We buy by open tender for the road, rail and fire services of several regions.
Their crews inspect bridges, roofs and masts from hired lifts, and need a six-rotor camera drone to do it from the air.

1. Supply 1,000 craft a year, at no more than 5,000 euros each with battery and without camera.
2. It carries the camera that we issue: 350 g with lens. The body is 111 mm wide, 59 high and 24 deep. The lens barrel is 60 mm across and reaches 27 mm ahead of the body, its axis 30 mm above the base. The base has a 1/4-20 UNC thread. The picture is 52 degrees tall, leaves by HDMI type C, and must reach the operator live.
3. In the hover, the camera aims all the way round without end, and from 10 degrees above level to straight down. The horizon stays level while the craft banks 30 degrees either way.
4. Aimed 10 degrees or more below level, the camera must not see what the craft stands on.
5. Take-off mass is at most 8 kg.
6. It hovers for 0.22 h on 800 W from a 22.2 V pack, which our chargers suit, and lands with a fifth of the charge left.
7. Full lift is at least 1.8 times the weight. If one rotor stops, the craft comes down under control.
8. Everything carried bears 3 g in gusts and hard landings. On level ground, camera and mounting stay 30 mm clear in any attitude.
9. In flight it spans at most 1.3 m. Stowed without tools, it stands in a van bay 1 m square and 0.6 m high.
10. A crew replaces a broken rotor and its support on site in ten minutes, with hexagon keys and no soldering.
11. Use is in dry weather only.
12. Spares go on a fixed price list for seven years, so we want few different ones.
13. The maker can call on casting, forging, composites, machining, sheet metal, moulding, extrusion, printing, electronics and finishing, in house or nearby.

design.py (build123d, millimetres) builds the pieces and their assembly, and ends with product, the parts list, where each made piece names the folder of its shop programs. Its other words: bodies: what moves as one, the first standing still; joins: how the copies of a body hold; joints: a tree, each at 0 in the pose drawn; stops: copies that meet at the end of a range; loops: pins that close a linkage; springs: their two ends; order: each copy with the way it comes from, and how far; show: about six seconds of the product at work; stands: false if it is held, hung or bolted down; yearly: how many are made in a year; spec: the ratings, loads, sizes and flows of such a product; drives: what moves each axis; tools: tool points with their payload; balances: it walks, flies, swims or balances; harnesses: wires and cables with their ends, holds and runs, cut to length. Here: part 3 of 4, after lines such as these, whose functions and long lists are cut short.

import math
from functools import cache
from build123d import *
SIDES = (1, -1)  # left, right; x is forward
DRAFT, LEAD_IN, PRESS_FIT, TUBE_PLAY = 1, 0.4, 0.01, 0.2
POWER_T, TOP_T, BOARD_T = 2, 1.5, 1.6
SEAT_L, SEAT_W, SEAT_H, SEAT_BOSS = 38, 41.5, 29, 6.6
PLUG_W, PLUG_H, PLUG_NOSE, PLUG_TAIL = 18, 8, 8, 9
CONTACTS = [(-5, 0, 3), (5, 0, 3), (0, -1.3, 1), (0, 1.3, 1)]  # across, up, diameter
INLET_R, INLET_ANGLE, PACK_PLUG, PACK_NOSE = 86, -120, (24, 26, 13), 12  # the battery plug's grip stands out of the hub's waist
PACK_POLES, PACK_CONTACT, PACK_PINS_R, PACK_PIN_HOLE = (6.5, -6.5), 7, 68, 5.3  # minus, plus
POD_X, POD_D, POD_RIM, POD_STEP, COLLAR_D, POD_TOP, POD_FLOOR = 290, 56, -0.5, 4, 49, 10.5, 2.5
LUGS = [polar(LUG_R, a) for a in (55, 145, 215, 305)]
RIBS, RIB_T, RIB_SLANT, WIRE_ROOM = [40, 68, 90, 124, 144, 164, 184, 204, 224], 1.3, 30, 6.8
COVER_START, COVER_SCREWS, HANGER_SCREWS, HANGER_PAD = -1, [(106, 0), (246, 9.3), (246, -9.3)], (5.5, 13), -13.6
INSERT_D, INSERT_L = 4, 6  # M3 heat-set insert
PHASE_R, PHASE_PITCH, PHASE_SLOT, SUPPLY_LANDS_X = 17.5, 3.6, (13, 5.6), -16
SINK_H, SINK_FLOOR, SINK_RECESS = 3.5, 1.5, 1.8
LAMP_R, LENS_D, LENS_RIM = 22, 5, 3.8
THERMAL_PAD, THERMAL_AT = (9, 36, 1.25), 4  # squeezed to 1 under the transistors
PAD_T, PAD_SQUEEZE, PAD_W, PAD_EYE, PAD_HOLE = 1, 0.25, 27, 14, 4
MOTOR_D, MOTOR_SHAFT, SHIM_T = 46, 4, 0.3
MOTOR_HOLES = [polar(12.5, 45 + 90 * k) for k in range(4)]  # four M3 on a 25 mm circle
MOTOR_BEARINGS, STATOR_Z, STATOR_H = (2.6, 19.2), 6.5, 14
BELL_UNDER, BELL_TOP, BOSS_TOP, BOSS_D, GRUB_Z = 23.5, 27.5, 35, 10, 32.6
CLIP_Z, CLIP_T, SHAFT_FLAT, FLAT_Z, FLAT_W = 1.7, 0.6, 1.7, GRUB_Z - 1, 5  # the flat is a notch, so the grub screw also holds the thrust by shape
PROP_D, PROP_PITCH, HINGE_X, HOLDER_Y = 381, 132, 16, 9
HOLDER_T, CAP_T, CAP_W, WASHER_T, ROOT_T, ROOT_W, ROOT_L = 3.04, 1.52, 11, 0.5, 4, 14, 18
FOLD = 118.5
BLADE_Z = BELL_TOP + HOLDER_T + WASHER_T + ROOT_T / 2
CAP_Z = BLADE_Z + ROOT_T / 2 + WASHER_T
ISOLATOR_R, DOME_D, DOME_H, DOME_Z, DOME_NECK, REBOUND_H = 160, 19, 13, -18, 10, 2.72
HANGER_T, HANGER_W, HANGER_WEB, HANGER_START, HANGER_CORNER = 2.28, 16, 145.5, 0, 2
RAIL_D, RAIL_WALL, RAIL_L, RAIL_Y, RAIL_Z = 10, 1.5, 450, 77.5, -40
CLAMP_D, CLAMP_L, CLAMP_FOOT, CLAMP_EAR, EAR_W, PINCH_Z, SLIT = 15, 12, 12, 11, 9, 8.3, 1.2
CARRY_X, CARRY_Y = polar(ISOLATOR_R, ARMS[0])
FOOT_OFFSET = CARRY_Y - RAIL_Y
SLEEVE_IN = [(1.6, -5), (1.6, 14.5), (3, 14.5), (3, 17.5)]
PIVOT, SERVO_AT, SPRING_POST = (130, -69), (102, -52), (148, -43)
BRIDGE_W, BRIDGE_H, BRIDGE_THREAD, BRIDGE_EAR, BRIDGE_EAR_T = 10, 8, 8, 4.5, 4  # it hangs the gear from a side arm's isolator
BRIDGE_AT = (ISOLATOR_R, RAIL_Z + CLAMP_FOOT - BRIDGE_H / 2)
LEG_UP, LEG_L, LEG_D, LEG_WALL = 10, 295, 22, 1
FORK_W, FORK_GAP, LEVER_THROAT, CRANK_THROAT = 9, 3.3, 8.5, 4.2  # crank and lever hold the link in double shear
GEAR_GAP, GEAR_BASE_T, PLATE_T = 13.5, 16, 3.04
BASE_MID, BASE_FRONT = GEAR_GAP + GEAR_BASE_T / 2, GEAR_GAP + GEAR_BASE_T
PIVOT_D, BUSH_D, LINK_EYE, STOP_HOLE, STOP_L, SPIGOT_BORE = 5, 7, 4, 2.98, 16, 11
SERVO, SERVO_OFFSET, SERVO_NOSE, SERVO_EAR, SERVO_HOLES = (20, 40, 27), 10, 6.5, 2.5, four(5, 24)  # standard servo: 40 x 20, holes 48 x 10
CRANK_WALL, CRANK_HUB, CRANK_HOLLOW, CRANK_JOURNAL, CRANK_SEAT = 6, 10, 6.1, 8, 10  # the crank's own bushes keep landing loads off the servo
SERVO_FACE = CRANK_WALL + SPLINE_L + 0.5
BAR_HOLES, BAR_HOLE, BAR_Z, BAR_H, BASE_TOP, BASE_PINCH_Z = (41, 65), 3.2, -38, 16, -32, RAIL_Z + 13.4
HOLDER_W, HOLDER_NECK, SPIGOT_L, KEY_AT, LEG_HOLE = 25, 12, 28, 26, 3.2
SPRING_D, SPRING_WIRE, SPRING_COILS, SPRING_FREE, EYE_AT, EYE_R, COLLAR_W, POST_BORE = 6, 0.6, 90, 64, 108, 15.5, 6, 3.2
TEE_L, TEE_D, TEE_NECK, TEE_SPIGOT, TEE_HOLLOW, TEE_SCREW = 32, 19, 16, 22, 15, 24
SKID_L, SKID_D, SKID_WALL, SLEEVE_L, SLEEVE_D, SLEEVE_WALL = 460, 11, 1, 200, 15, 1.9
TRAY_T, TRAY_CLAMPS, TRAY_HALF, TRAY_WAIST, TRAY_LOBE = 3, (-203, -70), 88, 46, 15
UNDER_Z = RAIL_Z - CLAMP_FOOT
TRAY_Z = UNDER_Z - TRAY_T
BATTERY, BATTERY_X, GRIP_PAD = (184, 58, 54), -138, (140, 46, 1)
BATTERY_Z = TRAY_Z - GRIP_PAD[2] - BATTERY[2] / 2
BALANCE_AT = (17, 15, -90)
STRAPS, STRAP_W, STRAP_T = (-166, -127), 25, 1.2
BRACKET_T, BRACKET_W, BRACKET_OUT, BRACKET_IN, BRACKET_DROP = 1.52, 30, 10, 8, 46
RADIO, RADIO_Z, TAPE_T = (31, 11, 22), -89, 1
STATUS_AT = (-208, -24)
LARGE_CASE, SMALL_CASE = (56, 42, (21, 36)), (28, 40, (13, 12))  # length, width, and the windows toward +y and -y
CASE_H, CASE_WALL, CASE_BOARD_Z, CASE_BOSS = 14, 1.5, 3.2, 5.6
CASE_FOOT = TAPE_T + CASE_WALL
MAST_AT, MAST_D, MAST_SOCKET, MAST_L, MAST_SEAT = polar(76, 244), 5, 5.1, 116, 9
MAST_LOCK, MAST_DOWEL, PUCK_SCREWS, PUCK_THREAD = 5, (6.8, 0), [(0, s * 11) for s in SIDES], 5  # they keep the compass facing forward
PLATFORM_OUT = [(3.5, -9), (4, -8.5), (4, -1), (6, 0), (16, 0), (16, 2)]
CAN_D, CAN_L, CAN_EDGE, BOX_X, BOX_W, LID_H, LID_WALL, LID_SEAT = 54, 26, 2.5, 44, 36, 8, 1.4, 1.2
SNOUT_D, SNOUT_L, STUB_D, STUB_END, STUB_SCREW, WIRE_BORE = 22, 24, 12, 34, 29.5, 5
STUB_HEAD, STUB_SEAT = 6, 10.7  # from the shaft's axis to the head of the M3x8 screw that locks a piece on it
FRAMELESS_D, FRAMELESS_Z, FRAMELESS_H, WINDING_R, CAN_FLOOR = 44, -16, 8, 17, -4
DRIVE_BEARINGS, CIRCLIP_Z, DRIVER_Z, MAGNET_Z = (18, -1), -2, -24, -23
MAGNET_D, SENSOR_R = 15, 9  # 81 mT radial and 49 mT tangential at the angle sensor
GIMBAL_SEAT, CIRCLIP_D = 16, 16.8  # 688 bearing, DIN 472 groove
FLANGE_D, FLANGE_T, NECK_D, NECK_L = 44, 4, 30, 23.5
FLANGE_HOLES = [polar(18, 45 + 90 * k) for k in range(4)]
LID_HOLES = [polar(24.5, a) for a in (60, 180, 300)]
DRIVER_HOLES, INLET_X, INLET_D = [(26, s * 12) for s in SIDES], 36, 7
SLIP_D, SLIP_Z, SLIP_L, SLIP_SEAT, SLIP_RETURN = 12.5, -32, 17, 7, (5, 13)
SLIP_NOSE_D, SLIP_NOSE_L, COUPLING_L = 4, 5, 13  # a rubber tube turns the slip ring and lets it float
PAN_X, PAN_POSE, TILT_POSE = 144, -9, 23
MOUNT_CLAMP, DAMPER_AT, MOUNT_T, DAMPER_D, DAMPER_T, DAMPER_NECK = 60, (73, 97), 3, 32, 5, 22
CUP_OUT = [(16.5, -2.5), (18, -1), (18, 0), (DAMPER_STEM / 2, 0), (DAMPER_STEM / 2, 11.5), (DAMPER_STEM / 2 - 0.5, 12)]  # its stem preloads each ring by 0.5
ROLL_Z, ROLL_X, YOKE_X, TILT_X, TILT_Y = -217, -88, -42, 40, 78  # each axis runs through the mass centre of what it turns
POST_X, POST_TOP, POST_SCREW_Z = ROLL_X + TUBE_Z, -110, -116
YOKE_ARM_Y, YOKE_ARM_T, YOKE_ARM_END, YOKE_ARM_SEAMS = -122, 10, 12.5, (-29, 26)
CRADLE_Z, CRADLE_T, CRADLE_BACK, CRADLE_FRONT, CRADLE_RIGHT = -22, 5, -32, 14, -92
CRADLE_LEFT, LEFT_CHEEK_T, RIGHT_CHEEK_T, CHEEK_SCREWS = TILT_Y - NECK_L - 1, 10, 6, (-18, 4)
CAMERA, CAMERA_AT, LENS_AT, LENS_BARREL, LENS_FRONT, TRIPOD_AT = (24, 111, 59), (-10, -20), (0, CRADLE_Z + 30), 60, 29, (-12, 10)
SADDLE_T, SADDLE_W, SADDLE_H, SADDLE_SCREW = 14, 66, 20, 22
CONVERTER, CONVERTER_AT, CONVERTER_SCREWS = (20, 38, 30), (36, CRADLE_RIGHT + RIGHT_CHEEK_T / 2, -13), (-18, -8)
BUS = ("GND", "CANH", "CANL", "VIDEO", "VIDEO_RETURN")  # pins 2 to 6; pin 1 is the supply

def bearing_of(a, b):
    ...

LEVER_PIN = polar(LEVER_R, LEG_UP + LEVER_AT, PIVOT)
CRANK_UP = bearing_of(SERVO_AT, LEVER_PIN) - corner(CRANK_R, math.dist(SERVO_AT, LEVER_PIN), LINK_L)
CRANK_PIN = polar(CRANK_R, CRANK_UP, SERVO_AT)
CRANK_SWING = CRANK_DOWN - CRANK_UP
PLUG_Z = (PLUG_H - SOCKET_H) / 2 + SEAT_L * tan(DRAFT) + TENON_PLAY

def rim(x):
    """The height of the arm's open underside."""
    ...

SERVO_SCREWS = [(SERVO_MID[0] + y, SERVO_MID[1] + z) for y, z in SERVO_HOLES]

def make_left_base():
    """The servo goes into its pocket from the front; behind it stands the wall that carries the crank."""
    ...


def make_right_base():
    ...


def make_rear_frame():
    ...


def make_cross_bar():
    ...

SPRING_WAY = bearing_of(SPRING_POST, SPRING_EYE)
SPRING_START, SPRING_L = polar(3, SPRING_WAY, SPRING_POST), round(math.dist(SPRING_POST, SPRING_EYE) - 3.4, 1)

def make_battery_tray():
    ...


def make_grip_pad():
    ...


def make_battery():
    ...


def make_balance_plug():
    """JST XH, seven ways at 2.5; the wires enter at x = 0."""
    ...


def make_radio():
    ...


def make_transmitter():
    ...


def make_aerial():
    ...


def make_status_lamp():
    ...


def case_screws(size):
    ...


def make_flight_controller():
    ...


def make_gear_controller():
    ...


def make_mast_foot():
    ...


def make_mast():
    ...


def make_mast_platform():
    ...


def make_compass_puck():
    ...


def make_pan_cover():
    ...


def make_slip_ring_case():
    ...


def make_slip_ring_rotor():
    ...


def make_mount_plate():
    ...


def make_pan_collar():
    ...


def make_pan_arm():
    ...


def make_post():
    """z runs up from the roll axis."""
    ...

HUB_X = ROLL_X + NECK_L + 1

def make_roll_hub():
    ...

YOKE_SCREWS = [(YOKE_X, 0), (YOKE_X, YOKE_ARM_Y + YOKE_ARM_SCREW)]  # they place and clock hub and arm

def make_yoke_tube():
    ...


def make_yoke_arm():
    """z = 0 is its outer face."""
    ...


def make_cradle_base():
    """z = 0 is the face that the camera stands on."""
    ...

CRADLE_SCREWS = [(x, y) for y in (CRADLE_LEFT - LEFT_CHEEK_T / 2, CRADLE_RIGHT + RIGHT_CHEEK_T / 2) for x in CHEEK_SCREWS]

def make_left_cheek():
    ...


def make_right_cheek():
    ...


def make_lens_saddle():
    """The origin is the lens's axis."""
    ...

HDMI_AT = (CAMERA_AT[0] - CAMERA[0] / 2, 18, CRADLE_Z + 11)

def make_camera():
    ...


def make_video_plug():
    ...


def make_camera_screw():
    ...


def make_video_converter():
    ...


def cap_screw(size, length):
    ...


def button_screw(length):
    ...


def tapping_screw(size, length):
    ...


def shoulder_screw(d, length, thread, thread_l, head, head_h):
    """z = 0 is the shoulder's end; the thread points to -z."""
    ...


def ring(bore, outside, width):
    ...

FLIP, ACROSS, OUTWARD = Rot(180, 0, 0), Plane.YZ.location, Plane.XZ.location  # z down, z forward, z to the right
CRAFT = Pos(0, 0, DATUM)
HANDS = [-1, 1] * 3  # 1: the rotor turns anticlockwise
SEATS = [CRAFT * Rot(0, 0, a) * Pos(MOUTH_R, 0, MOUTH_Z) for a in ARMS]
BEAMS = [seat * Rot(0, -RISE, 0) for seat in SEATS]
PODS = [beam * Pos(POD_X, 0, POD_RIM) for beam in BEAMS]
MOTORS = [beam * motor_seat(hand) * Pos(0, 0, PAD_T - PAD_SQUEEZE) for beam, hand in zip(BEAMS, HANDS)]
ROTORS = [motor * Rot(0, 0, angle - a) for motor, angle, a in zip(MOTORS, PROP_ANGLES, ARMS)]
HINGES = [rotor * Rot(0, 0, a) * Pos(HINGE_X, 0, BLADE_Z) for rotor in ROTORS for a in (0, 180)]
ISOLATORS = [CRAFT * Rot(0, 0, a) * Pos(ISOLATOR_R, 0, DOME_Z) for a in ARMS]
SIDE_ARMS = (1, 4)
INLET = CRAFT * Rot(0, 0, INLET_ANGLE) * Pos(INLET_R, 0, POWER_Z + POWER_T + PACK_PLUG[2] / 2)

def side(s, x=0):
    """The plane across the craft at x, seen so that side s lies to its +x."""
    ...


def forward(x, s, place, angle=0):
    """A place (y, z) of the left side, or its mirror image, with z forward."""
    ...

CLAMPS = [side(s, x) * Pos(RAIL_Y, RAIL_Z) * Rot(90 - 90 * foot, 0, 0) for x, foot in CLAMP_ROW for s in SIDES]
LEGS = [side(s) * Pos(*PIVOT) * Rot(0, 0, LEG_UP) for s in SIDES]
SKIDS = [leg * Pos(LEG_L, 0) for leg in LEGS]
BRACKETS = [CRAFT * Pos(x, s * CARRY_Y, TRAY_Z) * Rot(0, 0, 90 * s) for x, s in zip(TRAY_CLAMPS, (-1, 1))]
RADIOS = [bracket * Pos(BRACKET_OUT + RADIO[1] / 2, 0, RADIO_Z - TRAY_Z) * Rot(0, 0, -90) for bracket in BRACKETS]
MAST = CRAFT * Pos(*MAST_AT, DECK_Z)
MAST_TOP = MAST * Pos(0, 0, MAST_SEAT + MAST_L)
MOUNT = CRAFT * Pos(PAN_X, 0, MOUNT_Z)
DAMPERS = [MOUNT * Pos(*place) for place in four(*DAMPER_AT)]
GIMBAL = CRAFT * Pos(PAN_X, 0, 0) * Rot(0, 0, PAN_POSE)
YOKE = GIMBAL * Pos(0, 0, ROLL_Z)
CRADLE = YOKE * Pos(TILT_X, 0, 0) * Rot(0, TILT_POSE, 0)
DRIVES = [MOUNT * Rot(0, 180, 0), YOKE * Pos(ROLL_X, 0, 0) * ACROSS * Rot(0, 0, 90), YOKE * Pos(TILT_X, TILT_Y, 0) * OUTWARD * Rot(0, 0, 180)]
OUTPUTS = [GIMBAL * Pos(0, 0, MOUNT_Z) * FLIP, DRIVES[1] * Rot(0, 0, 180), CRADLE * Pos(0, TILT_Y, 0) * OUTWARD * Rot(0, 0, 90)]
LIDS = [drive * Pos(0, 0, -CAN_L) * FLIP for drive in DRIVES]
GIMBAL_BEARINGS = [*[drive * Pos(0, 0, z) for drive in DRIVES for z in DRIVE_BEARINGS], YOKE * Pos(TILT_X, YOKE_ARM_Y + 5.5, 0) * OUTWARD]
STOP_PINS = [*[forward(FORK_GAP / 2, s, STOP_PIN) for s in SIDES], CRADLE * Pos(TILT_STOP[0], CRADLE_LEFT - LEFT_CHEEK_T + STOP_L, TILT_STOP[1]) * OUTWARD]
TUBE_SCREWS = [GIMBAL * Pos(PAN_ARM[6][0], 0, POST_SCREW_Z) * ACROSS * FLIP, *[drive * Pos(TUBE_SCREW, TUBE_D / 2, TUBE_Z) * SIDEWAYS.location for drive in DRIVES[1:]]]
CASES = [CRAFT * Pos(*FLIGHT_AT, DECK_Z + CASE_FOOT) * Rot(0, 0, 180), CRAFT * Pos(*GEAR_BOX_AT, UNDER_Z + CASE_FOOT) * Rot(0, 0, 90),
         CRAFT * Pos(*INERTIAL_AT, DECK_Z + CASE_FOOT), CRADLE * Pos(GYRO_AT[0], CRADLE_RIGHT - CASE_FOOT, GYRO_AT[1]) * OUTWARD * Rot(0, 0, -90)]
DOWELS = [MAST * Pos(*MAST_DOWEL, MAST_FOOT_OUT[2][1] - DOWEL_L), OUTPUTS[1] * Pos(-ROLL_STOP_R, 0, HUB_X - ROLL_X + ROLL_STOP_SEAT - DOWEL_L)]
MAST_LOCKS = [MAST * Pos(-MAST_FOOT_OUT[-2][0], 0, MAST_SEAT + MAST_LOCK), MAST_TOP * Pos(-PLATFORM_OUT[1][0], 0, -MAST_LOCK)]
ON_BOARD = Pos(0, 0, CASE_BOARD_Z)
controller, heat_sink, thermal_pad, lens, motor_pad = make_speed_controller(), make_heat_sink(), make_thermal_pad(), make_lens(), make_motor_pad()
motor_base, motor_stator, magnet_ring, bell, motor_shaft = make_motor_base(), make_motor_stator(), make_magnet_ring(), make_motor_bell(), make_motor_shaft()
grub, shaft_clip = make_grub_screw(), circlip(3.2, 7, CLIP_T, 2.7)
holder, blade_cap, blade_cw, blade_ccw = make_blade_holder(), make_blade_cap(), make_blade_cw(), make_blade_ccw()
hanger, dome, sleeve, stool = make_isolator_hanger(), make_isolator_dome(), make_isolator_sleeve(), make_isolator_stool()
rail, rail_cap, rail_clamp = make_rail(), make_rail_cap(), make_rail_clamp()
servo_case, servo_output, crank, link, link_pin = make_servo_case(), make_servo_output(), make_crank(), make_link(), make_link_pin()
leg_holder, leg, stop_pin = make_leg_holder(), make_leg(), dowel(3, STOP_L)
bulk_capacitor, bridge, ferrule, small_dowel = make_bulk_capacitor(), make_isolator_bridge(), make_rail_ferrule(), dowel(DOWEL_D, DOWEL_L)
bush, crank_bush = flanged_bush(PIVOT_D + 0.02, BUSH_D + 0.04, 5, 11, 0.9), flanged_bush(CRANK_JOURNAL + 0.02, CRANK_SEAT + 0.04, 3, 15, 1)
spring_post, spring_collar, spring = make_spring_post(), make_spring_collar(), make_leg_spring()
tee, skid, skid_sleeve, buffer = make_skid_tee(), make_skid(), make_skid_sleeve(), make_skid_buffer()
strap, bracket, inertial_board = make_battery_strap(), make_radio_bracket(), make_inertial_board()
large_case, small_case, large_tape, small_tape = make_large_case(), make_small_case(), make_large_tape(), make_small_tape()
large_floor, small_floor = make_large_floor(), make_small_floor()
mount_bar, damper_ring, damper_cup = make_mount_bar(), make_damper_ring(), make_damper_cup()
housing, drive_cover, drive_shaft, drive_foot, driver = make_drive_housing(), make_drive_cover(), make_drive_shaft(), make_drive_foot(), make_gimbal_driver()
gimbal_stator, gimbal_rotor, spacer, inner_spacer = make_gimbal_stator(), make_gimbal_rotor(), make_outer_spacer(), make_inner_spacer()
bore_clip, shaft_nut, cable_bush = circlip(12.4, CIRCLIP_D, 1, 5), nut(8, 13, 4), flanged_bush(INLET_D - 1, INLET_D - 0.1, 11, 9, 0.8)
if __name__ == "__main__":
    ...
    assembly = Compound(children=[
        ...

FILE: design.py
        *[at * Pos(THERMAL_AT, 0, SINK_FLOOR - SINK_H) * thermal_pad for at in PODS],  # Thermal pad
        *[at * Pos(-LAMP_R, 0, -SINK_H) * lens for at in PODS],  # Lamp lens
        *[at * Pos(x, y, SINK_RECESS - SINK_H) * FLIP * tapping_screw(2.2, 9.5) for at in PODS for x, y in LUGS],  # Pod screw
        *[at * Pos(0, 0, z + PAD_SQUEEZE) * motor_pad for at in MOTORS for z in (-PAD_T, -2 * PAD_T - POD_FLOOR)],  # Motor pad
        *[at * Pos(x, y) * FLIP * shoulder_screw(PAD_HOLE, POD_FLOOR + 2 * (PAD_T - PAD_SQUEEZE), 3, 5, 8, 2) for at in MOTORS for x, y in MOTOR_HOLES],  # Motor screw
        *[at * motor_base for at in MOTORS],  # Motor base
        *[at * Pos(0, 0, STATOR_Z) * motor_stator for at in MOTORS],  # Motor stator
        *[at * Pos(0, 0, z) * ring(5.6, 9, 4) for at in MOTORS for z in MOTOR_BEARINGS],  # Motor bearing outer
        *[at * Pos(0, 0, z) * ring(MOTOR_SHAFT - PRESS_FIT / 2, 5.6, 4) for at in ROTORS for z in MOTOR_BEARINGS],  # Motor bearing inner
        *[at * Pos(0, 0, z - SHIM_T) * ring(4.05, 5.5, SHIM_T) for at in ROTORS for z in (MOTOR_BEARINGS[0], BELL_UNDER)],  # Shim
        *[at * motor_shaft for at in ROTORS],  # Motor shaft
        *[at * Pos(0, 0, CLIP_Z) * shaft_clip for at in MOTORS],  # Shaft clip
        *[at * bell for at in ROTORS],  # Motor bell
        *[at * magnet_ring for at in ROTORS],  # Magnet ring
        *[at * Pos(0, SHAFT_FLAT + 3, GRUB_Z) * Rot(-90, 0, 0) * grub for at in ROTORS],  # Grub screw
        *[at * Pos(0, 0, BELL_TOP) * holder for at in ROTORS],  # Blade holder
        *[at * Pos(0, s * HOLDER_Y, BELL_TOP + HOLDER_T) * button_screw(8) for at in ROTORS for s in SIDES],  # Holder screw
        *[at * blade_cw for k, at in enumerate(HINGES) if HANDS[k // 2] < 0],  # Blade CW
        *[at * blade_ccw for k, at in enumerate(HINGES) if HANDS[k // 2] > 0],  # Blade CCW
        *[at * Pos(0, 0, z) * ring(3.2, 7, WASHER_T) for at in HINGES for z in (-ROOT_T / 2 - WASHER_T, ROOT_T / 2)],  # Blade washer
        *[at * Pos(0, 0, CAP_Z) * blade_cap for at in ROTORS],  # Blade cap
        *[at * Pos(0, 0, CAP_Z + CAP_T - BLADE_Z) * button_screw(10) for at in HINGES],  # Blade screw
        *[at * hanger for at in ISOLATORS],  # Isolator hanger
        *[at * Pos(x, 0, rim(x) + 0.1) * FLIP * ring(3, INSERT_D, -INSERT_L) for at in BEAMS for x in HANGER_SCREWS],  # Hanger insert
        *[at * Pos(x, 0, HANGER_PAD - HANGER_T) * FLIP * button_screw(10) for at in BEAMS for x in HANGER_SCREWS],  # Hanger screw
        *[at * dome for at in ISOLATORS],  # Isolator dome
        *[at * sleeve for at in ISOLATORS],  # Isolator sleeve
        *[at * Pos(0, 0, RAIL_Z + CLAMP_FOOT - DOME_Z) * stool for at in ISOLATORS],  # Isolator stool
        *[at * Pos(0, 0, SLEEVE_IN[1][1]) * cap_screw(3, 30) for at in ISOLATORS],  # Isolator screw
        *[forward(0, s, BRIDGE_AT) * bridge for s in SIDES],  # Isolator bridge
        *[forward(x, s, BRIDGE_AT) * turn * button_screw(10) for x, turn in ((GEAR_GAP + BRIDGE_EAR_T, Pos()), (-GEAR_GAP - PLATE_T, FLIP)) for s in SIDES],  # Bridge screw
        *[side(s) * Pos(RAIL_Y, RAIL_Z) * rail for s in SIDES],  # Rail
        *[side(end, end * RAIL_L / 2) * Pos(end * s * RAIL_Y, RAIL_Z) * rail_cap for s in SIDES for end in SIDES],  # Rail cap
        *[forward(-RAIL_L / 2, s, (RAIL_Y, RAIL_Z)) * ferrule for s in SIDES],  # Rail ferrule
        *[at * rail_clamp for at in CLAMPS],  # Rail clamp
        *[at * Pos(EAR_W / 2, -PINCH_Z) * ACROSS * cap_screw(2.5, 8) for at in CLAMPS],  # Pinch screw
        *[at * Pos(FOOT_OFFSET, CLAMP_FOOT + TRAY_T + BRACKET_T * more) * Rot(-90, 0, 0) * button_screw(10) for at, more in zip(CLAMPS[0:2] + CLAMPS[4:6], (0, 1, 1, 0))],  # Tray screw
        *[at * Pos(FOOT_OFFSET, CLAMP_FOOT + MOUNT_T) * Rot(-90, 0, 0) * button_screw(8) for at in CLAMPS[6:8] + CLAMPS[10:]],  # Mount screw
        side(1) * make_left_base(),  # Left base-1
        side(-1) * make_right_base(),  # Right base-1
        *[side(s, BASE_MID) * Pos(RAIL_Y + 5.38, BASE_PINCH_Z) * ACROSS * cap_screw(3, 10) for s in SIDES],  # Base pinch screw
        side(1, -GEAR_GAP - PLATE_T) * make_rear_frame(),  # Rear frame-1
        side(1, GEAR_GAP - PLATE_T) * Pos(0, BAR_Z) * make_cross_bar(),  # Cross bar-1
        *[forward(GEAR_GAP - PLATE_T, s, (y, BAR_Z)) * FLIP * button_screw(10) for s in SIDES for y in BAR_HOLES],  # Bar screw
        *[forward(SERVO_FACE, s, SERVO_AT) * servo_case for s in SIDES],  # Servo case
        *[forward(CRANK_WALL, s, SERVO_AT, CRANK_UP) * servo_output for s in SIDES],  # Servo output
        *[forward(SERVO_FACE + SERVO_NOSE + SERVO_EAR, s, place) * button_screw(8) for s in SIDES for place in SERVO_SCREWS],  # Servo screw
        *[forward(0, s, SERVO_AT, CRANK_UP) * crank for s in SIDES],  # Crank
        *[forward(x, s, SERVO_AT) * turn * crank_bush for x, turn in ((CRANK_WALL, FLIP), (-GEAR_GAP, Pos())) for s in SIDES],  # Crank bush
        *[at * stop_pin for at in STOP_PINS],  # Stop pin
        *[forward(-PLATE_T / 2, s, CRANK_PIN, bearing_of(CRANK_PIN, LEVER_PIN)) * link for s in SIDES],  # Link
        *[forward(FORK_W / 2, s, place) * link_pin for s in SIDES for place in (CRANK_PIN, LEVER_PIN)],  # Link pin
        *[forward(-FORK_W / 2 - CLIP_T - 0.1, s, place) * Rot(0, 0, 90) * shaft_clip for s in SIDES for place in (CRANK_PIN, LEVER_PIN)],  # Link clip
        *[at * leg_holder for at in LEGS],  # Leg holder
        *[at * turn * Pos(0, 0, HOLDER_W / 2) * bush for at in LEGS for turn in (Pos(), FLIP)],  # Pivot bush
        *[forward(GEAR_GAP, s, PIVOT) * FLIP * shoulder_screw(PIVOT_D, 2 * GEAR_GAP + PLATE_T, 4, 8, 9, 4) for s in SIDES],  # Pivot screw
        *[at * ACROSS * leg for at in LEGS],  # Leg
        *[at * Pos(KEY_AT, 0, LEG_D / 2) * button_screw(8) for at in LEGS],  # Leg screw
        *[forward(-GEAR_GAP, s, SPRING_POST) * spring_post for s in SIDES],  # Spring post
        *[forward(-GEAR_GAP - PLATE_T, s, SPRING_POST) * FLIP * cap_screw(3, 40) for s in SIDES],  # Post screw
        *[at * Pos(EYE_AT, 0) * ACROSS * spring_collar for at in LEGS],  # Spring collar
        *[side(s) * Pos(*SPRING_START) * Rot(0, 0, SPRING_WAY) * ACROSS * spring for s in SIDES],  # Leg spring
        *[at * Rot(-90, 0, 0) * tee for at in SKIDS],  # Skid tee
        *[at * Pos(-TEE_SCREW, -LEG_D / 2) * Rot(90, 0, 0) * tapping_screw(2.9, 9.5) for at in SKIDS],  # Tee screw
        *[at * skid_sleeve for at in SKIDS],  # Skid sleeve
        *[at * skid for at in SKIDS],  # Skid

        *[at * turn * Pos(0, 0, -SKID_L / 2) * buffer for at in SKIDS for turn in (Pos(), FLIP)],  # Skid buffer
        CRAFT * Pos(0, 0, TRAY_Z) * make_battery_tray(),  # Battery tray-1
        CRAFT * Pos(BATTERY_X, 0, TRAY_Z - GRIP_PAD[2]) * make_grip_pad(),  # Grip pad-1
        CRAFT * Pos(BATTERY_X, 0, BATTERY_Z) * make_battery(),  # Battery-1
        CRAFT * Pos(*BALANCE_AT) * make_balance_plug(),  # Balance plug-1
        *[CRAFT * Pos(x, 0, BATTERY_Z) * strap for x in STRAPS],  # Battery strap
        *[at * bracket for at in BRACKETS],  # Radio bracket
        RADIOS[0] * make_transmitter(),  # Video transmitter-1
        RADIOS[0] * Pos(0, 0, -RADIO[2] / 2 - 9) * make_aerial(),  # Aerial-1
        RADIOS[1] * make_radio(),  # Receiver-1
        CRAFT * Pos(*STATUS_AT, UNDER_Z) * make_status_lamp(),  # Status lamp-1
        *[at * large_case for at in CASES[:2]],  # Large case
        *[at * small_case for at in CASES[2:]],  # Small case
        *[at * large_floor for at in CASES[:2]],  # Large floor
        *[at * small_floor for at in CASES[2:]],  # Small floor
        *[at * Pos(0, 0, -CASE_FOOT) * large_tape for at in CASES[:2]],  # Large tape
        *[at * Pos(0, 0, -CASE_FOOT) * small_tape for at in CASES[2:]],  # Small tape
        CASES[0] * ON_BOARD * make_flight_controller(),  # Flight controller-1
        CASES[1] * ON_BOARD * make_gear_controller(),  # Gear controller-1
        *[at * ON_BOARD * inertial_board for at in CASES[2:]],  # Inertial board
        *[at * ON_BOARD * Pos(*place, -CASE_WALL) * FLIP * tapping_screw(2.2, 9.5) for k, at in enumerate(CASES) for place in case_screws(LARGE_CASE if k < 2 else SMALL_CASE)],  # Case screw
        MAST * make_mast_foot(),  # Mast foot-1
        MAST * Pos(0, 0, -TOP_T) * FLIP * button_screw(8),  # Mast screw-1
        MAST * Pos(0, 0, MAST_SEAT) * make_mast(),  # Mast-1
        MAST_TOP * make_mast_platform(),  # Mast platform-1
        MAST_TOP * Pos(0, 0, PLATFORM_OUT[-1][1]) * make_compass_puck(),  # Compass puck-1
        *[at * ACROSS * FLIP * cap_screw(2, 6) for at in MAST_LOCKS],  # Mast lock screw
        *[MAST_TOP * Pos(*place) * FLIP * cap_screw(2, 6) for place in PUCK_SCREWS],  # Puck screw
        *[at * small_dowel for at in DOWELS],  # Dowel
        *[CRAFT * Pos(PAN_X, s * CARRY_Y, UNDER_Z - MOUNT_T) * Rot(0, 0, 90 - 90 * s) * mount_bar for s in SIDES],  # Mount bar
        MOUNT * Pos(0, 0, -MOUNT_T) * make_mount_plate(),  # Mount plate-1
        *[at * turn * damper_ring for at in DAMPERS for turn in (Pos(), Pos(0, 0, -MOUNT_T) * FLIP)],  # Damper ring
        *[at * Pos(0, 0, DAMPER_T - CUP_OUT[-1][1]) * damper_cup for at in DAMPERS],  # Damper cup
        *[at * Pos(0, 0, DAMPER_T + MOUNT_T) * button_screw(10) for at in DAMPERS],  # Damper screw
        *[at * housing for at in DRIVES],  # Drive housing
        *[at * Pos(INLET_X, 0, CAN_FLOOR) * FLIP * cable_bush for at in DRIVES],  # Cable bush
        *[at * ring(10.6, GIMBAL_SEAT, 5) for at in GIMBAL_BEARINGS],  # Gimbal bearing outer
        *[at * ring(8, 10.6, 5) for at in GIMBAL_BEARINGS],  # Gimbal bearing inner
        *[at * Pos(0, 0, DRIVE_BEARINGS[1] + 5) * spacer for at in DRIVES],  # Outer spacer
        *[at * Pos(0, 0, DRIVE_BEARINGS[1] + 5) * inner_spacer for at in OUTPUTS],  # Inner spacer
        *[at * Pos(0, 0, CIRCLIP_Z) * bore_clip for at in DRIVES],  # Bore circlip
        *[at * Pos(0, 0, FRAMELESS_Z) * gimbal_stator for at in DRIVES],  # Gimbal stator
        *[at * Pos(0, 0, FRAMELESS_Z) * gimbal_rotor for at in OUTPUTS],  # Gimbal rotor
        *[at * drive_shaft for at in OUTPUTS],  # Drive shaft
        *[at * Pos(0, 0, FRAMELESS_Z) * FLIP * shaft_nut for at in OUTPUTS],  # Shaft nut
        *[at * Pos(0, 0, MAGNET_Z + 0.4) * ring(8.05, MAGNET_D, 2.5) for at in OUTPUTS],  # Encoder magnet
        *[at * Pos(0, 0, DRIVER_Z - BOARD_T) * driver for at in DRIVES],  # Gimbal driver
        *[at * Pos(x, y, DRIVER_Z - BOARD_T) * FLIP * cap_screw(2, 6) for at in DRIVES for x, y in DRIVER_HOLES],  # Driver screw
        LIDS[0] * make_pan_cover(),  # Pan cover-1
        *[at * drive_cover for at in LIDS[1:]],  # Drive cover
        *[at * Pos(x, y, LID_SEAT) * cap_screw(2, 6) for at in LIDS for x, y in LID_HOLES],  # Drive cover screw
        DRIVES[0] * Pos(0, 0, SLIP_Z) * make_slip_ring_case(),  # Slip ring case-1
        DRIVES[0] * Pos(0, 0, SLIP_Z) * make_slip_ring_rotor(),  # Slip ring rotor-1
        DRIVES[0] * Pos(0, 0, SLIP_Z + 1) * ring(SLIP_NOSE_D - 0.1, WIRE_BORE + 0.1, COUPLING_L),  # Slip ring coupling-1
        DRIVES[0] * Pos(0, 0, MOUNT_T) * make_pan_collar(),  # Pan collar-1
        *[DRIVES[0] * Pos(x, y, MOUNT_T + FLANGE_T) * cap_screw(2.5, 10) for x, y in FLANGE_HOLES],  # Collar screw
        *[at * drive_foot for at in DRIVES[1:]],  # Drive foot
        *[at * Pos(x, y, FLANGE_T) * cap_screw(2.5, 8) for at in DRIVES[1:] for x, y in FLANGE_HOLES],  # Flange screw
        *[at * Pos(STUB_SEAT, 0, STUB_SCREW) * ACROSS * cap_screw(3, 8) for at in OUTPUTS],  # Stub screw
        GIMBAL * make_pan_arm(),  # Pan arm-1
        YOKE * Pos(POST_X, 0, 0) * make_post(),  # Post-1
        OUTPUTS[1] * Pos(0, 0, HUB_X - ROLL_X) * make_roll_hub(),  # Roll hub-1
        DRIVES[1] * Pos(0, 0, STUB_END + 0.2) * ring(WIRE_BORE - 0.2, INLET_D - 0.1, 4),  # Cable sleeve-1
        *[at * button_screw(6) for at in TUBE_SCREWS],  # Tube screw
        YOKE * make_yoke_tube(),  # Yoke tube-1
        *[YOKE * Pos(*place, z) * button_screw(8) for place, z in zip(YOKE_SCREWS, (NECK_D / 2, YOKE_ARM_END))],  # Yoke screw
        YOKE * Pos(0, YOKE_ARM_Y, 0) * OUTWARD * make_yoke_arm(),  # Yoke arm-1
        CRADLE * Pos(0, CRADLE_RIGHT, 0) * OUTWARD * shoulder_screw(8, 30, 6, 11, 13, 5.5),  # Tilt pin-1
        CRADLE * Pos(0, 0, CRADLE_Z) * make_cradle_base(),  # Cradle base-1
        CRADLE * Pos(0, CRADLE_LEFT, 0) * OUTWARD * make_left_cheek(),  # Left cheek-1
        CRADLE * Pos(0, CRADLE_RIGHT + RIGHT_CHEEK_T, 0) * OUTWARD * make_right_cheek(),  # Right cheek-1
        *[CRADLE * Pos(x, y, CRADLE_Z - CRADLE_T) * FLIP * cap_screw(2.5, 10) for x, y in CRADLE_SCREWS],  # Cradle screw
        CRADLE * Pos(CRADLE_FRONT, *LENS_AT) * ACROSS * make_lens_saddle(),  # Lens saddle-1
        *[CRADLE * Pos(CRADLE_FRONT + SADDLE_T, LENS_AT[0] + s * SADDLE_SCREW, CRADLE_Z - CRADLE_T / 2) * ACROSS * cap_screw(2.5, 20) for s in SIDES],  # Saddle screw
        CRADLE * make_camera(),  # Camera-1
        CRADLE * Pos(*TRIPOD_AT, CRADLE_Z - CRADLE_T) * make_camera_screw(),  # Camera screw-1
        CRADLE * Pos(*HDMI_AT) * make_video_plug(),  # Video plug-1
        CRADLE * Pos(*CONVERTER_AT) * make_video_converter(),  # Video converter-1
        *[CRADLE * Pos(CONVERTER_AT[0] + CONVERTER[0] / 2, CRADLE_RIGHT + RIGHT_CHEEK_T / 2, z) * ACROSS * cap_screw(2.5, 25) for z in CONVERTER_SCREWS],  # Converter screw
    ])


# The product

X, Y, Z, BACK, RIGHT, DOWN = (1, 0, 0), (0, 1, 0), (0, 0, 1), (-1, 0, 0), (0, -1, 0), (0, 0, -1)
SIDE_NAMES, BASES, AXES = ("left", "right"), ["Left base-1", "Right base-1"], ("pan", "roll", "tilt")
ALUMINIUM, SHEET, NYLON = "aluminium 6061-T6", "aluminium 5052-H32", "PA6-GF30"
TUBE = "aluminium 7075-T6"
LAMINATE = "phenolic laminate"
BLACK, ANODISED, RUBBER = "black plastic", "black anodised", "black rubber"


def point(frame, x=0, y=0, z=0):
    return [round(v, 3) for v in (frame * Pos(x, y, z)).position]


def way(frame, direction=Z):
    return [round(v, 6) for v in (frame * Pos(*direction)).position - frame.position]


def copies(piece, count, k=0):
    """The k-th set of count copies."""
    return [f"{piece}-{k * count + n + 1}" for n in range(count)]


def made(material, finish, *names, **more):
    return {name: {"folder": name.lower().replace(" ", "_"), "material": material, "finish": finish, **more} for name in names}


def bought(name, finish, material, grams, **more):
    return {"bought": name, "finish": finish, "material": material, "grams": grams, **more}


def standard(name, *names, **more):
    return {piece: {"bought": name, **more} for piece in names}


def thread(male, d, pitch, start, end, at=(0, 0)):
    return [{"male": male, "d": d, "pitch": pitch, "from": [*at, start], "to": [*at, end]}]


def put(names, frame=None, direction=Z, travel=40):
    step = {"put": [names] if isinstance(names, str) else names}
    return step if frame is None else {**step, "from": way(frame, direction), "travel": travel}


def group(name, steps, *placing):
    return [{"group": name, "steps": steps}, put("@" + name, *placing)]


def arm_copy(k):
    return f"Arm {'CCW' if HANDS[k] > 0 else 'CW'}-{k // 2 + 1}"


def blade_copy(j):
    return f"Blade {'CCW' if HANDS[j // 2] > 0 else 'CW'}-{j // 4 * 2 + j % 2 + 1}"


def rings(bearing, n):
    return [f"{bearing} bearing outer-{n}", f"{bearing} bearing inner-{n}"]


def arm_steps(k):
    n, beam, motor, rotor = k + 1, BEAMS[k], MOTORS[k], ROTORS[k]
    bell = [put(f"Motor bell-{n}"), put(f"Magnet ring-{n}", motor, DOWN), put(f"Motor shaft-{n}", motor, DOWN), put(f"Grub screw-{n}", rotor, Y), put(f"Shim-{2 * n}", motor, DOWN)]
    # A tube through the base's open lower seat backs the upper inner ring while the shaft is pressed in.
    # The lower bearing follows, pushed on both rings at once, with the base screwed to its nest and the shaft's top end backed.
    outrunner = [put(f"Motor base-{n}"), put(rings("Motor", 2 * n), motor), put(f"Motor stator-{n}", motor), *group(f"bell {n}", bell, motor),
                 put(rings("Motor", 2 * n - 1), motor, DOWN), put(f"Shim-{2 * n - 1}", motor, DOWN),
                 {"put": [f"Shaft clip-{n}"], "path": [way(motor, (-5.3, 0, 0)), way(motor, (0, 0, -20))]}]
    controller = [put(f"Speed controller-{n}"), put(copies("Bulk capacitor", 2, k), beam)]
    sink = [put(f"Heat sink-{n}"), put(f"Lamp lens-{n}", beam, DOWN), put(f"Thermal pad-{n}", beam)]
    return group(f"arm {n}", [
        put(arm_copy(k)), put(copies("Hanger insert", 2, k), beam, DOWN),
        put(f"Motor pad-{2 * n - 1}", motor), *group(f"motor {n}", outrunner, motor), put(f"Motor pad-{2 * n}", motor, DOWN),
        put(copies("Motor screw", 4, k), motor, DOWN), put(f"Arm plug-{n}", SEATS[k], DOWN), *group(f"controller {n}", controller, beam, DOWN),
        *group(f"heat sink {n}", sink, beam, DOWN), put(copies("Pod screw", 4, k), beam, DOWN),
        put(f"Arm cover-{n}", beam, DOWN), put(copies("Cover screw", len(COVER_SCREWS), k), beam, DOWN)], SEATS[k], X, 60)


def isolator_steps(k):
    n = k + 1
    return [put(f"Isolator hanger-{n}"), put(f"Isolator dome-{n}", CRAFT), put(f"Isolator sleeve-{n}", CRAFT)]


def retract_steps(k):
    n = k + 1
    return group(f"retract {n}", [put(BASES[k]), put([f"Stop pin-{n}", f"Crank bush-{n}"], CRAFT, BACK)], CRAFT, X)


def leg_steps(k):
    n, leg = k + 1, LEGS[k]
    skid = [put(f"Skid sleeve-{n}"), put(f"Skid tee-{n}", leg, Z, 130), put(f"Skid-{n}", leg, Z, 340), put(f"Skid buffer-{2 * n - 1}", leg, DOWN), put(f"Skid buffer-{2 * n}", leg)]
    return group(f"leg {n}", [
        put(f"Leg holder-{n}"), put(f"Pivot bush-{2 * n - 1}", leg), put(f"Pivot bush-{2 * n}", leg, DOWN), put(f"Leg-{n}", leg, X), put(f"Leg screw-{n}", leg),
        put(f"Spring collar-{n}", leg, X, 190), *group(f"skid {n}", skid, leg, X), put(f"Tee screw-{n}", leg, RIGHT),
        put(f"Link-{n}", leg, BACK), put(f"Crank-{n}", CRAFT), put(copies("Link pin", 2, k), CRAFT, X), put(copies("Link clip", 2, k), CRAFT, DOWN, 30)], CRAFT, BACK)


def case_steps(k, board):
    size = f"{'Large' if k < 2 else 'Small'} %s-{k % 2 + 1}"
    steps = [put(size % "case"), *[put(names, CASES[k], DOWN) for names in (board, size % "floor", copies("Case screw", 2, k), size % "tape")]]
    return group(f"case {k + 1}", steps, CASES[k])


def drive_steps(k):
    n, drive = k + 1, DRIVES[k]
    from_rear = lambda *steps: [put(names, drive, DOWN, 60) for names in steps]
    return group(f"{AXES[k]} drive", [
        put(f"Drive housing-{n}"),
        *from_rear(f"Cable bush-{n}", rings("Gimbal", 2 * n - 1), f"Outer spacer-{n}", f"Inner spacer-{n}", rings("Gimbal", 2 * n), f"Bore circlip-{n}", f"Gimbal stator-{n}"),
        put(f"Drive shaft-{n}", drive, Z, 60),
        *from_rear(f"Gimbal rotor-{n}", f"Shaft nut-{n}", f"Encoder magnet-{n}", f"Gimbal driver-{n}", copies("Driver screw", 2, k))], drive, DOWN)


def pinch_steps(*stations):
    """The clamps slide and turn freely until what they carry has placed them."""
    return [put([f"Pinch screw-{2 * station + k + 1}" for station in stations], CRAFT, (0, s, 0), 20) for k, s in enumerate(SIDES)]


SUBFRAME_STEPS = [
    put("Cross bar-1"), *retract_steps(0), *retract_steps(1), put(copies("Bar screw", 4), CRAFT, BACK),
    *leg_steps(0), *leg_steps(1), put(copies("Spring post", 2), CRAFT, BACK),
    *group("rear frame", [put("Rear frame-1"), put(copies("Crank bush", 2, 1), CRAFT, X)], CRAFT, BACK), put(copies("Pivot screw", 2) + copies("Post screw", 2), CRAFT, BACK, 50),
    *[put([f"Servo case-{n}", f"Servo output-{n}"], CRAFT, X) for n in (1, 2)], put(copies("Servo screw", 8), CRAFT, X),
    put(copies("Leg spring", 2), CRAFT), put(copies("Rail", 2), CRAFT, X, 270),
    *[put(copies("Rail clamp", 2, k), CRAFT, BACK, 180) for k in (2, 1, 0)], *[put(copies("Rail clamp", 2, k), CRAFT, X, 180) for k in (3, 4, 5)],
    *[put(f"Base pinch screw-{k + 1}", CRAFT, (0, s, 0), 80) for k, s in enumerate(SIDES)], put(copies("Rail ferrule", 2), CRAFT, BACK),
    *[put(copies("Rail cap", 4)[k::2], CRAFT, (s, 0, 0)) for k, s in enumerate(SIDES)],
    *[step for k in range(6) if k not in SIDE_ARMS
      for step in (put(f"Isolator stool-{k + 1}", CRAFT), *group(f"isolator {k + 1}", isolator_steps(k), CRAFT), put(f"Isolator screw-{k + 1}", CRAFT))]]

CRADLE_STEPS = [
    put("Cradle base-1"), put("Right cheek-1", CRADLE), put(copies("Cradle screw", 2, 1), CRADLE, DOWN), put("Lens saddle-1", CRADLE, X), put(copies("Saddle screw", 2), CRADLE, X),
    put("Video converter-1", CRADLE, X), put(copies("Converter screw", 2), CRADLE, X), *case_steps(3, "Inertial board-2")]
# Foot and arm cure on one mandrel through their two bores; the foot's play in the tube, 0.9 degrees, takes up the error of the bend
YOKE_STEPS = [
    put("Yoke tube-1"), put("Roll hub-1", YOKE, RIGHT, 140), put(["Cable sleeve-1", "Dowel-2"], YOKE, BACK), put("Drive foot-2", YOKE, X), put("Yoke arm-1", YOKE, RIGHT),
    put(copies("Yoke screw", 2), YOKE), put("Tube screw-3", YOKE, DOWN),
    *drive_steps(2), put(copies("Flange screw", 4, 1), YOKE, RIGHT), *group("left cheek", [put("Left cheek-1"), put("Stop pin-3", YOKE, Y)], YOKE, RIGHT),
    put("Stub screw-3", CRADLE), *group("cradle", CRADLE_STEPS, CRADLE, DOWN, 90), put(copies("Cradle screw", 2), CRADLE, DOWN),
    put(rings("Gimbal", 7), YOKE, RIGHT), put("Tilt pin-1", YOKE, RIGHT, 50),
    put("Camera-1", CRADLE, Z, 90), put("Camera screw-1", CRADLE, DOWN), put("Video plug-1", CRADLE, BACK, 15)]
PAN_STEPS = [
    put("Pan arm-1"), put("Post-1", CRAFT, DOWN), put("Tube screw-1", YOKE, BACK), put("Drive foot-1", CRAFT, DOWN), put("Tube screw-2", YOKE, RIGHT),
    *drive_steps(1), put(copies("Flange screw", 4), YOKE, X),
    *group("yoke", YOKE_STEPS, YOKE, X, 90), put("Stub screw-2", CRAFT, DOWN)]
GIMBAL_STEPS = [
    put("Mount plate-1"), *drive_steps(0), put("Pan collar-1", CRAFT, DOWN), put(copies("Collar screw", 4), CRAFT, DOWN),
    *group("pan frame", PAN_STEPS, CRAFT, DOWN), put("Stub screw-1", YOKE, X),
    *group("slip ring", [put("Pan cover-1"), put(["Slip ring case-1", "Slip ring rotor-1"], CRAFT), put("Slip ring coupling-1", CRAFT, DOWN)], CRAFT),
    put("Drive cover-1", LIDS[1]), put("Drive cover-2", LIDS[2]),
    *[put(copies("Drive cover screw", 3, k), LIDS[k]) for k in range(3)],
    put(copies("Damper ring", 8)[::2], CRAFT), put(copies("Damper ring", 8)[1::2], CRAFT, DOWN), put(copies("Damper cup", 4), CRAFT, DOWN)]

ARM_TIES = {"Front arm tie-1": 5, "Rear arm tie-1": 3, "Inner arm tie-1": 4, "Outer arm tie-1": 4}
ORDER = [
    put("Power plate-1"), put([*copies("Arm socket", 6), "Battery socket-1"], CRAFT), put(copies("Arm seat", 6), CRAFT), put(copies("Lower seat screw", 24), CRAFT, DOWN),
    *group("deck", [put("Top plate-1"), *group("mast foot", [put("Mast foot-1"), put("Dowel-1", CRAFT, DOWN)], CRAFT), put("Mast screw-1", CRAFT, DOWN)], CRAFT),
    put(copies("Arm latch", 6), CRAFT), put(copies("Upper seat screw", 24), CRAFT), *case_steps(0, "Flight controller-1"), *case_steps(2, "Inertial board-1"),
    *[put(name, CRAFT) for name in ("Mast-1", "Mast platform-1", "Compass puck-1")], put(copies("Mast lock screw", 2), CRAFT, BACK), put(copies("Puck screw", 2), CRAFT, DOWN),
    *[step for k in range(6) for step in arm_steps(k)], {"put": list(ARM_TIES), "in_place": "tied"},
    *[step for k in SIDE_ARMS for step in (
        *group(f"isolator {k + 1}", [*isolator_steps(k), put(f"Isolator screw-{k + 1}", CRAFT), put(f"Isolator stool-{k + 1}", CRAFT, DOWN),
                                     put(f"Isolator bridge-{SIDE_ARMS.index(k) + 1}", CRAFT, DOWN)], CRAFT, DOWN), put(copies("Hanger screw", 2, k), BEAMS[k], DOWN))],
    *group("subframe", SUBFRAME_STEPS, CRAFT, DOWN, 60),
    *[put(copies("Bridge screw", 2, k), CRAFT, (s, 0, 0)) for k, s in enumerate(SIDES)],
    *[put(copies("Hanger screw", 2, k), BEAMS[k], DOWN, 60) for k in range(6) if k not in SIDE_ARMS], *pinch_steps(1, 4),
    *group("tray", [put("Battery tray-1"), put("Grip pad-1", CRAFT, DOWN), put("Status lamp-1", CRAFT), *case_steps(1, "Gear controller-1")], CRAFT, DOWN),
    *group("transmitter", [put("Radio bracket-1"), put("Video transmitter-1", CRAFT, RIGHT), put("Aerial-1", CRAFT, DOWN)], CRAFT, DOWN),
    *group("receiver", [put("Radio bracket-2"), put("Receiver-1", CRAFT, Y)], CRAFT, DOWN), put(copies("Tray screw", 4), CRAFT, DOWN, 60), *pinch_steps(0, 2),
    put(copies("Mount bar", 2), CRAFT, DOWN), put(copies("Mount screw", 4), CRAFT, DOWN),
    *group("gimbal", GIMBAL_STEPS, CRAFT, DOWN, 80), put(copies("Damper screw", 4), CRAFT), *pinch_steps(3, 5),
    *[put(names, ROTORS[k]) for k in range(6) for names in (
        f"Blade holder-{k + 1}", copies("Holder screw", 2, k), copies("Blade washer", 4, k)[::2], [blade_copy(2 * k), blade_copy(2 * k + 1)],
        copies("Blade washer", 4, k)[1::2], f"Blade cap-{k + 1}", copies("Blade screw", 2, k))],
    put(["Battery-1", "Balance plug-1"], CRAFT, DOWN, 70), {"put": copies("Battery strap", 2), "in_place": "threaded"}, put("Battery plug-1", INLET, X, 20)]

BODIES = {
    "frame": ["Power plate-1"],
    **{f"rotor {k + 1}": [name for piece, count in (("Motor bell", 1), ("Magnet ring", 1), ("Motor shaft", 1), ("Motor bearing inner", 2), ("Shim", 2), ("Shaft clip", 1), ("Grub screw", 1),
                                                    ("Blade holder", 1), ("Holder screw", 2), ("Blade washer", 4), ("Blade cap", 1), ("Blade screw", 2))
                          for name in copies(piece, count, k)] for k in range(6)},
    **{f"blade {j + 1}": [blade_copy(j)] for j in range(12)},
    **{f"{name} crank": [*[f"{piece}-{k + 1}" for piece in ("Crank", "Servo output")], f"Link pin-{2 * k + 1}", f"Link clip-{2 * k + 1}"] for k, name in enumerate(SIDE_NAMES)},
    **{f"{name} link": [f"Link-{k + 1}"] for k, name in enumerate(SIDE_NAMES)},
    **{f"{name} leg": [*[f"{piece}-{k + 1}" for piece in ("Leg holder", "Leg", "Leg screw", "Spring collar", "Skid tee", "Tee screw", "Skid sleeve", "Skid")],
                       *copies("Pivot bush", 2, k), *copies("Skid buffer", 2, k), f"Link pin-{2 * k + 2}", f"Link clip-{2 * k + 2}"] for k, name in enumerate(SIDE_NAMES)},
    **{axis: [*[f"{piece}-{k + 1}" for piece in ("Drive shaft", "Gimbal rotor", "Inner spacer", "Shaft nut", "Encoder magnet", "Stub screw")],
              *copies("Gimbal bearing inner", 2, k)] for k, axis in enumerate(AXES)}}
for k in (1, 2):
    BODIES[AXES[k - 1]] += [*[f"{piece}-{k + 1}" for piece in ("Drive housing", "Cable bush", "Gimbal stator", "Outer spacer", "Bore circlip", "Gimbal driver")], f"Drive cover-{k}", f"Drive foot-{k}",
                            *copies("Gimbal bearing outer", 2, k), *copies("Driver screw", 2, k), *copies("Drive cover screw", 3, k), *copies("Flange screw", 4, k - 1)]
BODIES["pan"] += ["Pan arm-1", "Post-1", "Slip ring rotor-1", "Slip ring coupling-1", *copies("Tube screw", 2)]
BODIES["roll"] += ["Roll hub-1", "Yoke tube-1", "Yoke arm-1", "Gimbal bearing outer-7", "Cable sleeve-1", "Tube screw-3", "Dowel-2", *copies("Yoke screw", 2)]
BODIES["tilt"] += ["Left cheek-1", "Stop pin-3", "Cradle base-1", "Right cheek-1", "Tilt pin-1", "Gimbal bearing inner-7", "Lens saddle-1", "Camera-1", "Camera screw-1", "Video plug-1",
                   "Video converter-1", "Small case-2", "Small floor-2", "Small tape-2", "Inertial board-2", *copies("Case screw", 2, 3), *copies("Cradle screw", 4),
                   *copies("Saddle screw", 2), *copies("Converter screw", 2)]

# Every machine screw and plain nut goes in with thread locker, which the joins leave out
JOINS = [
    *[join for k, n in enumerate(range(1, 7)) for join in (
        [f"Arm socket-{n}", "Power plate-1", "solder"], [arm_copy(k), f"Arm latch-{n}", "snap"], [f"Arm plug-{n}", arm_copy(k), "glue"],
        [f"Arm cover-{n}", arm_copy(k), "glue"],  # it closes the channel to a box
        [f"Lamp lens-{n}", f"Heat sink-{n}", "glue"], [f"Motor shaft-{n}", f"Motor bell-{n}", "press"],
        *[[name, f"Speed controller-{n}", "solder"] for name in copies("Bulk capacitor", 2, k)],
        [f"Thermal pad-{n}", f"Heat sink-{n}", "glue"],  # held by its own tack until the screws squeeze it
        *[[name, arm_copy(k), "press"] for name in copies("Hanger insert", 2, k)],  # knurled, and melted in
        [f"Motor stator-{n}", f"Motor base-{n}", "glue"], [f"Magnet ring-{n}", f"Motor bell-{n}", "glue"], [f"Shaft clip-{n}", f"Motor shaft-{n}", "snap"],
        *[[name, f"Motor base-{n}", "press"] for name in copies("Motor bearing outer", 2, k)],
        *[[name, f"Motor shaft-{n}", "press"] for name in copies("Motor bearing inner", 2, k)])],
    *[[name, f"Rail-{k % 2 + 1}", "clamp"] for k, name in enumerate(copies("Rail clamp", 12) + BASES)],
    *[[f"Crank bush-{n}", seat, "press"] for n, seat in enumerate(BASES + 2 * ["Rear frame-1"], 1)],
    *[[f"Stop pin-{n}", seat, "press"] for n, seat in enumerate(BASES + ["Left cheek-1"], 1)],
    *[[f"Link clip-{n}", f"Link pin-{n}", "snap"] for n in range(1, 5)],
    *[join for k, n in enumerate((1, 2)) for join in (
        *[[f"{piece}-{n}", f"Leg-{n}", "glue"] for piece in ("Leg holder", "Spring collar", "Skid tee")], [f"Rail ferrule-{n}", f"Rail-{n}", "glue"], [f"Skid tee-{n}", f"Skid sleeve-{n}", "glue"],
        [f"Skid-{n}", f"Skid sleeve-{n}", "glue"], *[[name, f"Skid-{n}", "press"] for name in copies("Skid buffer", 2, k)],
        *[[name, f"Rail-{n}", "press"] for name in copies("Rail cap", 2, k)], *[[name, f"Leg holder-{n}", "press"] for name in copies("Pivot bush", 2, k)],
        [f"Large tape-{n}", f"Large floor-{n}", "glue"], [f"Small tape-{n}", f"Small floor-{n}", "glue"])],
    *[join for k, n in enumerate((1, 2, 3)) for join in (
        [f"Gimbal stator-{n}", f"Drive housing-{n}", "glue"], [f"Gimbal rotor-{n}", f"Drive shaft-{n}", "glue"], [f"Encoder magnet-{n}", f"Drive shaft-{n}", "glue"],
        [f"Bore circlip-{n}", f"Drive housing-{n}", "snap"], [f"Cable bush-{n}", f"Drive housing-{n}", "glue"],
        *[[name, f"Drive housing-{n}", "glue"] for name in copies("Gimbal bearing outer", 2, k)])],
    ["Video plug-1", "Camera-1", "press"], ["Battery plug-1", "Battery socket-1", "press"],  # held by their contacts' springs
    ["Battery socket-1", "Power plate-1", "solder"], *[[name, arm_copy(k), "tie"] for name, k in ARM_TIES.items()],
    *[[*pair, "press"] for pair in (("Dowel-1", "Mast foot-1"), ("Dowel-2", "Roll hub-1"), ("Slip ring coupling-1", "Slip ring rotor-1"), ("Slip ring coupling-1", "Drive shaft-1"))],
    *[[*pair, "glue"] for pair in (  # by the adhesive foam pads that these units come with
        ("Status lamp-1", "Battery tray-1"), ("Video transmitter-1", "Radio bracket-1"), ("Receiver-1", "Radio bracket-2"))],
    *[[*pair, "glue"] for pair in (
        ("Large tape-1", "Top plate-1"), ("Small tape-1", "Top plate-1"), ("Large tape-2", "Battery tray-1"), ("Small tape-2", "Right cheek-1"),
        ("Grip pad-1", "Battery tray-1"), ("Cable sleeve-1", "Roll hub-1"),
        ("Slip ring case-1", "Pan cover-1"), ("Post-1", "Pan arm-1"), ("Drive foot-1", "Post-1"),
        ("Roll hub-1", "Yoke tube-1"), ("Drive foot-2", "Yoke tube-1"), ("Yoke arm-1", "Yoke tube-1"), ("Gimbal bearing outer-7", "Yoke arm-1"), ("Gimbal bearing inner-7", "Tilt pin-1"))]]


def hinge(name, on, moves, frame, direction=Z, **more):
    return {"name": name, "type": "hinge", "on": on, "moves": moves, "at": point(frame), "axis": way(frame, direction), **more}


JOINTS = [
    *[hinge(f"rotor {k + 1}", "frame", f"rotor {k + 1}", MOTORS[k], (0, 0, HANDS[k])) for k in range(6)],
    *[hinge(f"blade {j + 1}", f"rotor {j // 2 + 1}", f"blade {j + 1}", HINGES[j], range=[-FOLD, FOLD], holds_by=[f"Blade washer-{2 * j + 2}", blade_copy(j)]) for j in range(12)],
    *[joint for s, name in zip(SIDES, SIDE_NAMES) for joint in (
        hinge(f"{name} retract", "frame", f"{name} crank", forward(0, s, SERVO_AT), (0, 0, s), range=[0, round(CRANK_SWING, 1)], lifted=True),
        hinge(f"{name} link", f"{name} crank", f"{name} link", forward(0, s, CRANK_PIN), (0, 0, s)),
        hinge(f"{name} leg", "frame", f"{name} leg", forward(0, s, PIVOT), (0, 0, -s)))],
    hinge("pan", "frame", "pan", MOUNT),
    hinge("roll", "pan", "roll", DRIVES[1], range=[-40, 40]),
    hinge("tilt", "roll", "tilt", DRIVES[2], range=[TILT_POSE - 120, TILT_POSE + 15])]

# Supply rails; the battery's plug is the only disconnect, and each drive stops when its commands do
#   VBAT     battery, 22.2 V, by AWG8 and a 150 A plug: 36 A hovering, 60 A climbing and 135 A for seconds, which its slow 100 A fuse passes;
#            a flight pack has no cut-out, so the flight controller reads VSENSE and lands before it is flat
#   VARM1-6  VBAT behind a 30 A fuse each, 22.5 A at full thrust, by AWG14: a fault in one arm leaves five rotors running
#   +5V      power plate's converter behind a 1 A fuse, 0.5 A: flight controller, receiver, inertial board 1, compass puck
#   VGEAR    VBAT behind a 2 A fuse, 1.2 A: gear controller, video transmitter
#   +6V      gear controller's 5 A converter, 3.2 A with both servos stalled: servos, status lamp
#   VGIMBAL  VBAT behind a 2 A fuse: three gimbal drivers, inertial board 2, video converter
# Drives and sensors
#   rotor motors, heading lamps    the speed controller in each pod (40 A), by "Arm" and "Rotor phases"; U and V cross on the clockwise arms;
#                                  a code on the PWM wire before the start sets each lamp red or green
#   retract servos                 gear controller, by "Servo"
#   pan, roll and tilt motors      the gimbal driver in each housing (2.5 A), which carries the angle sensor, by "Gimbal phases"
#   receiver                       the flight controller's own serial input, by "Receiver" and "Flight link"
#   craft gyro, compass, gear      first CAN bus, 500 kbit/s, ended on inertial board 1 and gear controller: "Flight link", "Sensor link", "Compass" and "Gear link"
#   gimbal drivers, camera gyro    second CAN bus, ended on flight controller and inertial board 2: "Gimbal feed", "Slip ring", "Post", "Yoke" and "Cradle",
#                                  each three twisted pairs: supply, CAN, and video with a return of its own
#   camera shutter                 inertial board 2, by "Converter" to the infrared trigger

def header(board, ref, frame=None, out=Z, **more):
    return {"board": board, "ref": ref, **({"out": way(frame, out)} if frame else {}), **more}


def lead(on, frame, at, out, row=None, **more):
    return {"on": on, "by": "lead", "at": point(frame, *at), "out": way(frame, out), **({"row": way(frame, row)} if row else {}), **more}


def tie(on, frame, at, along):
    return {"tie": on, "at": point(frame, *at), "along": way(frame, along)}


def stuck(by, on, frame, at, along):
    return {"by": by, "on": on, "at": point(frame, *at), "along": way(frame, along)}


def led(frame, *places):
    return [point(frame, *place) for place in places]


def wires(size, *cores):
    """Single wires; a core is (net, pin, pin at the far end, colour, amps)."""
    return {"wires": [[net, f"a.{first}", f"b.{second}", f"{size} {colour}", amps] for net, first, second, colour, amps in cores]}


def cable(kind, d, *cores):
    return {"cables": [{"kind": kind, "d": d, "from": "a", "to": "b", "cores": [[net, str(first), str(second), colour, amps] for net, first, second, colour, amps in cores]}]}


def bus(supply, amps, pins=range(1, 7), nets=BUS):
    cores = zip((supply, *nets), ("red", "black", "white", "blue", "yellow", "brown"), (amps, amps, 0.03, 0.03, 0.01, 0.01))
    return [(net, pin, pin, colour, current) for pin, (net, colour, current) in enumerate(cores, 1) if pin in pins]


def three_way(supply, signal, amps):
    return ("GND", 1, 1, "black", amps), (supply, 2, 2, "red", amps), (signal, 3, 3, "white", 0.01)


def phases(amps, hand=1):
    return [(net, pin, far, colour, amps) for net, pin, far, colour in zip("UVW", (1, 2, 3), (*(1, 2)[::hand], 3), ("red", "black", "blue"))]


def harness(name, after, first, course, last, conductors, **laying):
    """One run; its course lists free lengths, points and holds in turn."""
    holds = {f"hold {k}": item for k, item in enumerate(course) if isinstance(item, dict)}
    via = ["a", *[f"hold {k}" if isinstance(item, dict) else item for k, item in enumerate(course)], "b"]
    return {"name": name, "after": after, "ends": {"a": first, "b": last}, "holds": holds, "runs": [{"via": via, **laying}], **conductors}


def arm_harnesses(k):
    """The supply wires are soldered to the board before it goes in; the motor's leads are drawn through it as it does, and soldered from below."""
    n, beam, tail = k + 1, BEAMS[k], SEATS[k] * Pos(PLUG_TAIL - SEAT_L, 0, PLUG_Z)
    beside = lambda x, y: (x, y, rim(x) + WIRE_ROOM / 2)
    cups = {str(pin): point(tail, 0, y, z) for pin, (y, z, _) in enumerate(CONTACTS, 1)}
    conductors = (wires("AWG14 silicone", ("GND", 1, 1, "black", 22.5), ("VBAT", 2, 2, "red", 22.5))["wires"]
                  + wires("AWG28 silicone", ("GND", 3, 3, "brown", 0.01), ("PWM", 4, 4, "orange", 0.01))["wires"])
    return [
        harness(f"Arm {n}", f"Arm plug-{n}", lead(f"Arm plug-{n}", tail, (), X, by="solder", pins=cups),
                [111, *led(beam, beside(8, 10)), stuck("glue", arm_copy(k), beam, beside(79, 10), X), 157, *led(beam, beside(106, 7), beside(175, 2)),
                 {**stuck("glue", arm_copy(k), beam, beside(235, 0), X), "after": f"@controller {n}"}, 39],
                header(f"Speed controller-{n}", "J1", beam, BACK), {"wires": conductors}),
        harness(f"Rotor phases {n}", f"@controller {n}", header(f"Speed controller-{n}", "J2", beam), [14],
                lead(f"Motor stator-{n}", MOTORS[k], (PHASE_R, 0, STATOR_Z - 2.5), DOWN, Y, pitch=PHASE_PITCH), wires("AWG16 silicone", *phases(18.4, HANDS[k])))]

def servo_harness(k):
    s, name = SIDES[k], SIDE_NAMES[k]
    return harness(f"Servo, {name}", "Tray screw-1", header("Gear controller-1", f"J{k + 2}"),
                   [90, *led(CRAFT, (-30, 12 * s, -53), (-2, 13 * s, -55)), tie("Cross bar-1", CRAFT, (GEAR_GAP - PLATE_T / 2, 30 * s, BAR_Z - BAR_H / 2 - 1.8), (0, s, 0)),
                    114, *led(CRAFT, (24, 58 * s, -60), (44, 80 * s, -76), (52, 94 * s, -80))],
                   lead(f"Servo case-{k + 1}", CRAFT, (SERVO_FACE + SERVO[2], s * SERVO_AT[0], -78), X), cable("3x0.2 servo cable", 2.6, *three_way("+6V", name.upper(), 1.5)))


TWISTED, THREADED, EITHER_WAY = {"cover": "twisted"}, {"fitted_in_place": True}, {"keyed": "all bus sockets have the same pins, so any that it reaches will do"}
PUCK = MAST_TOP * Pos(0, 0, PLATFORM_OUT[-1][1])
SLIP_NOSE, PAST_BOARD = OUTPUTS[0] * Pos(0, 0, SLIP_Z + SLIP_NOSE_L), (INLET_X + 3, 0, DRIVER_Z + 1)
BALANCE_COLOURS = ("black", "white", "yellow", "green", "blue", "orange", "red")
HARNESSES = [
    harness("Battery lead", "Battery plug-1", lead("Battery-1", CRAFT, (BATTERY_X + BATTERY[0] / 2, -2, -94), X, DOWN, pitch=7),
            [170, *led(CRAFT, (-23, -18, -94), (-27, -38, -92), (-44, -54, -85), (-70, -72, -77), (-87, -87, -62)),
             stuck("tape", "Rail-2", CRAFT, (-90, -RAIL_Y - 11.5, RAIL_Z), Z),  # a hook-and-loop wrap, opened to change the pack
             80, *led(CRAFT, (-92, -98, -14), (-76, -112, -2))],
            lead("Battery plug-1", INLET, (PACK_PLUG[0], 0, 0), X, by="solder", pins={str(pin): point(INLET, PACK_PLUG[0], y) for pin, y in enumerate(PACK_POLES, 1)}),
            wires("AWG8 silicone", ("GND", 1, 1, "black", 60), ("PACK", 2, 2, "red", 60))),
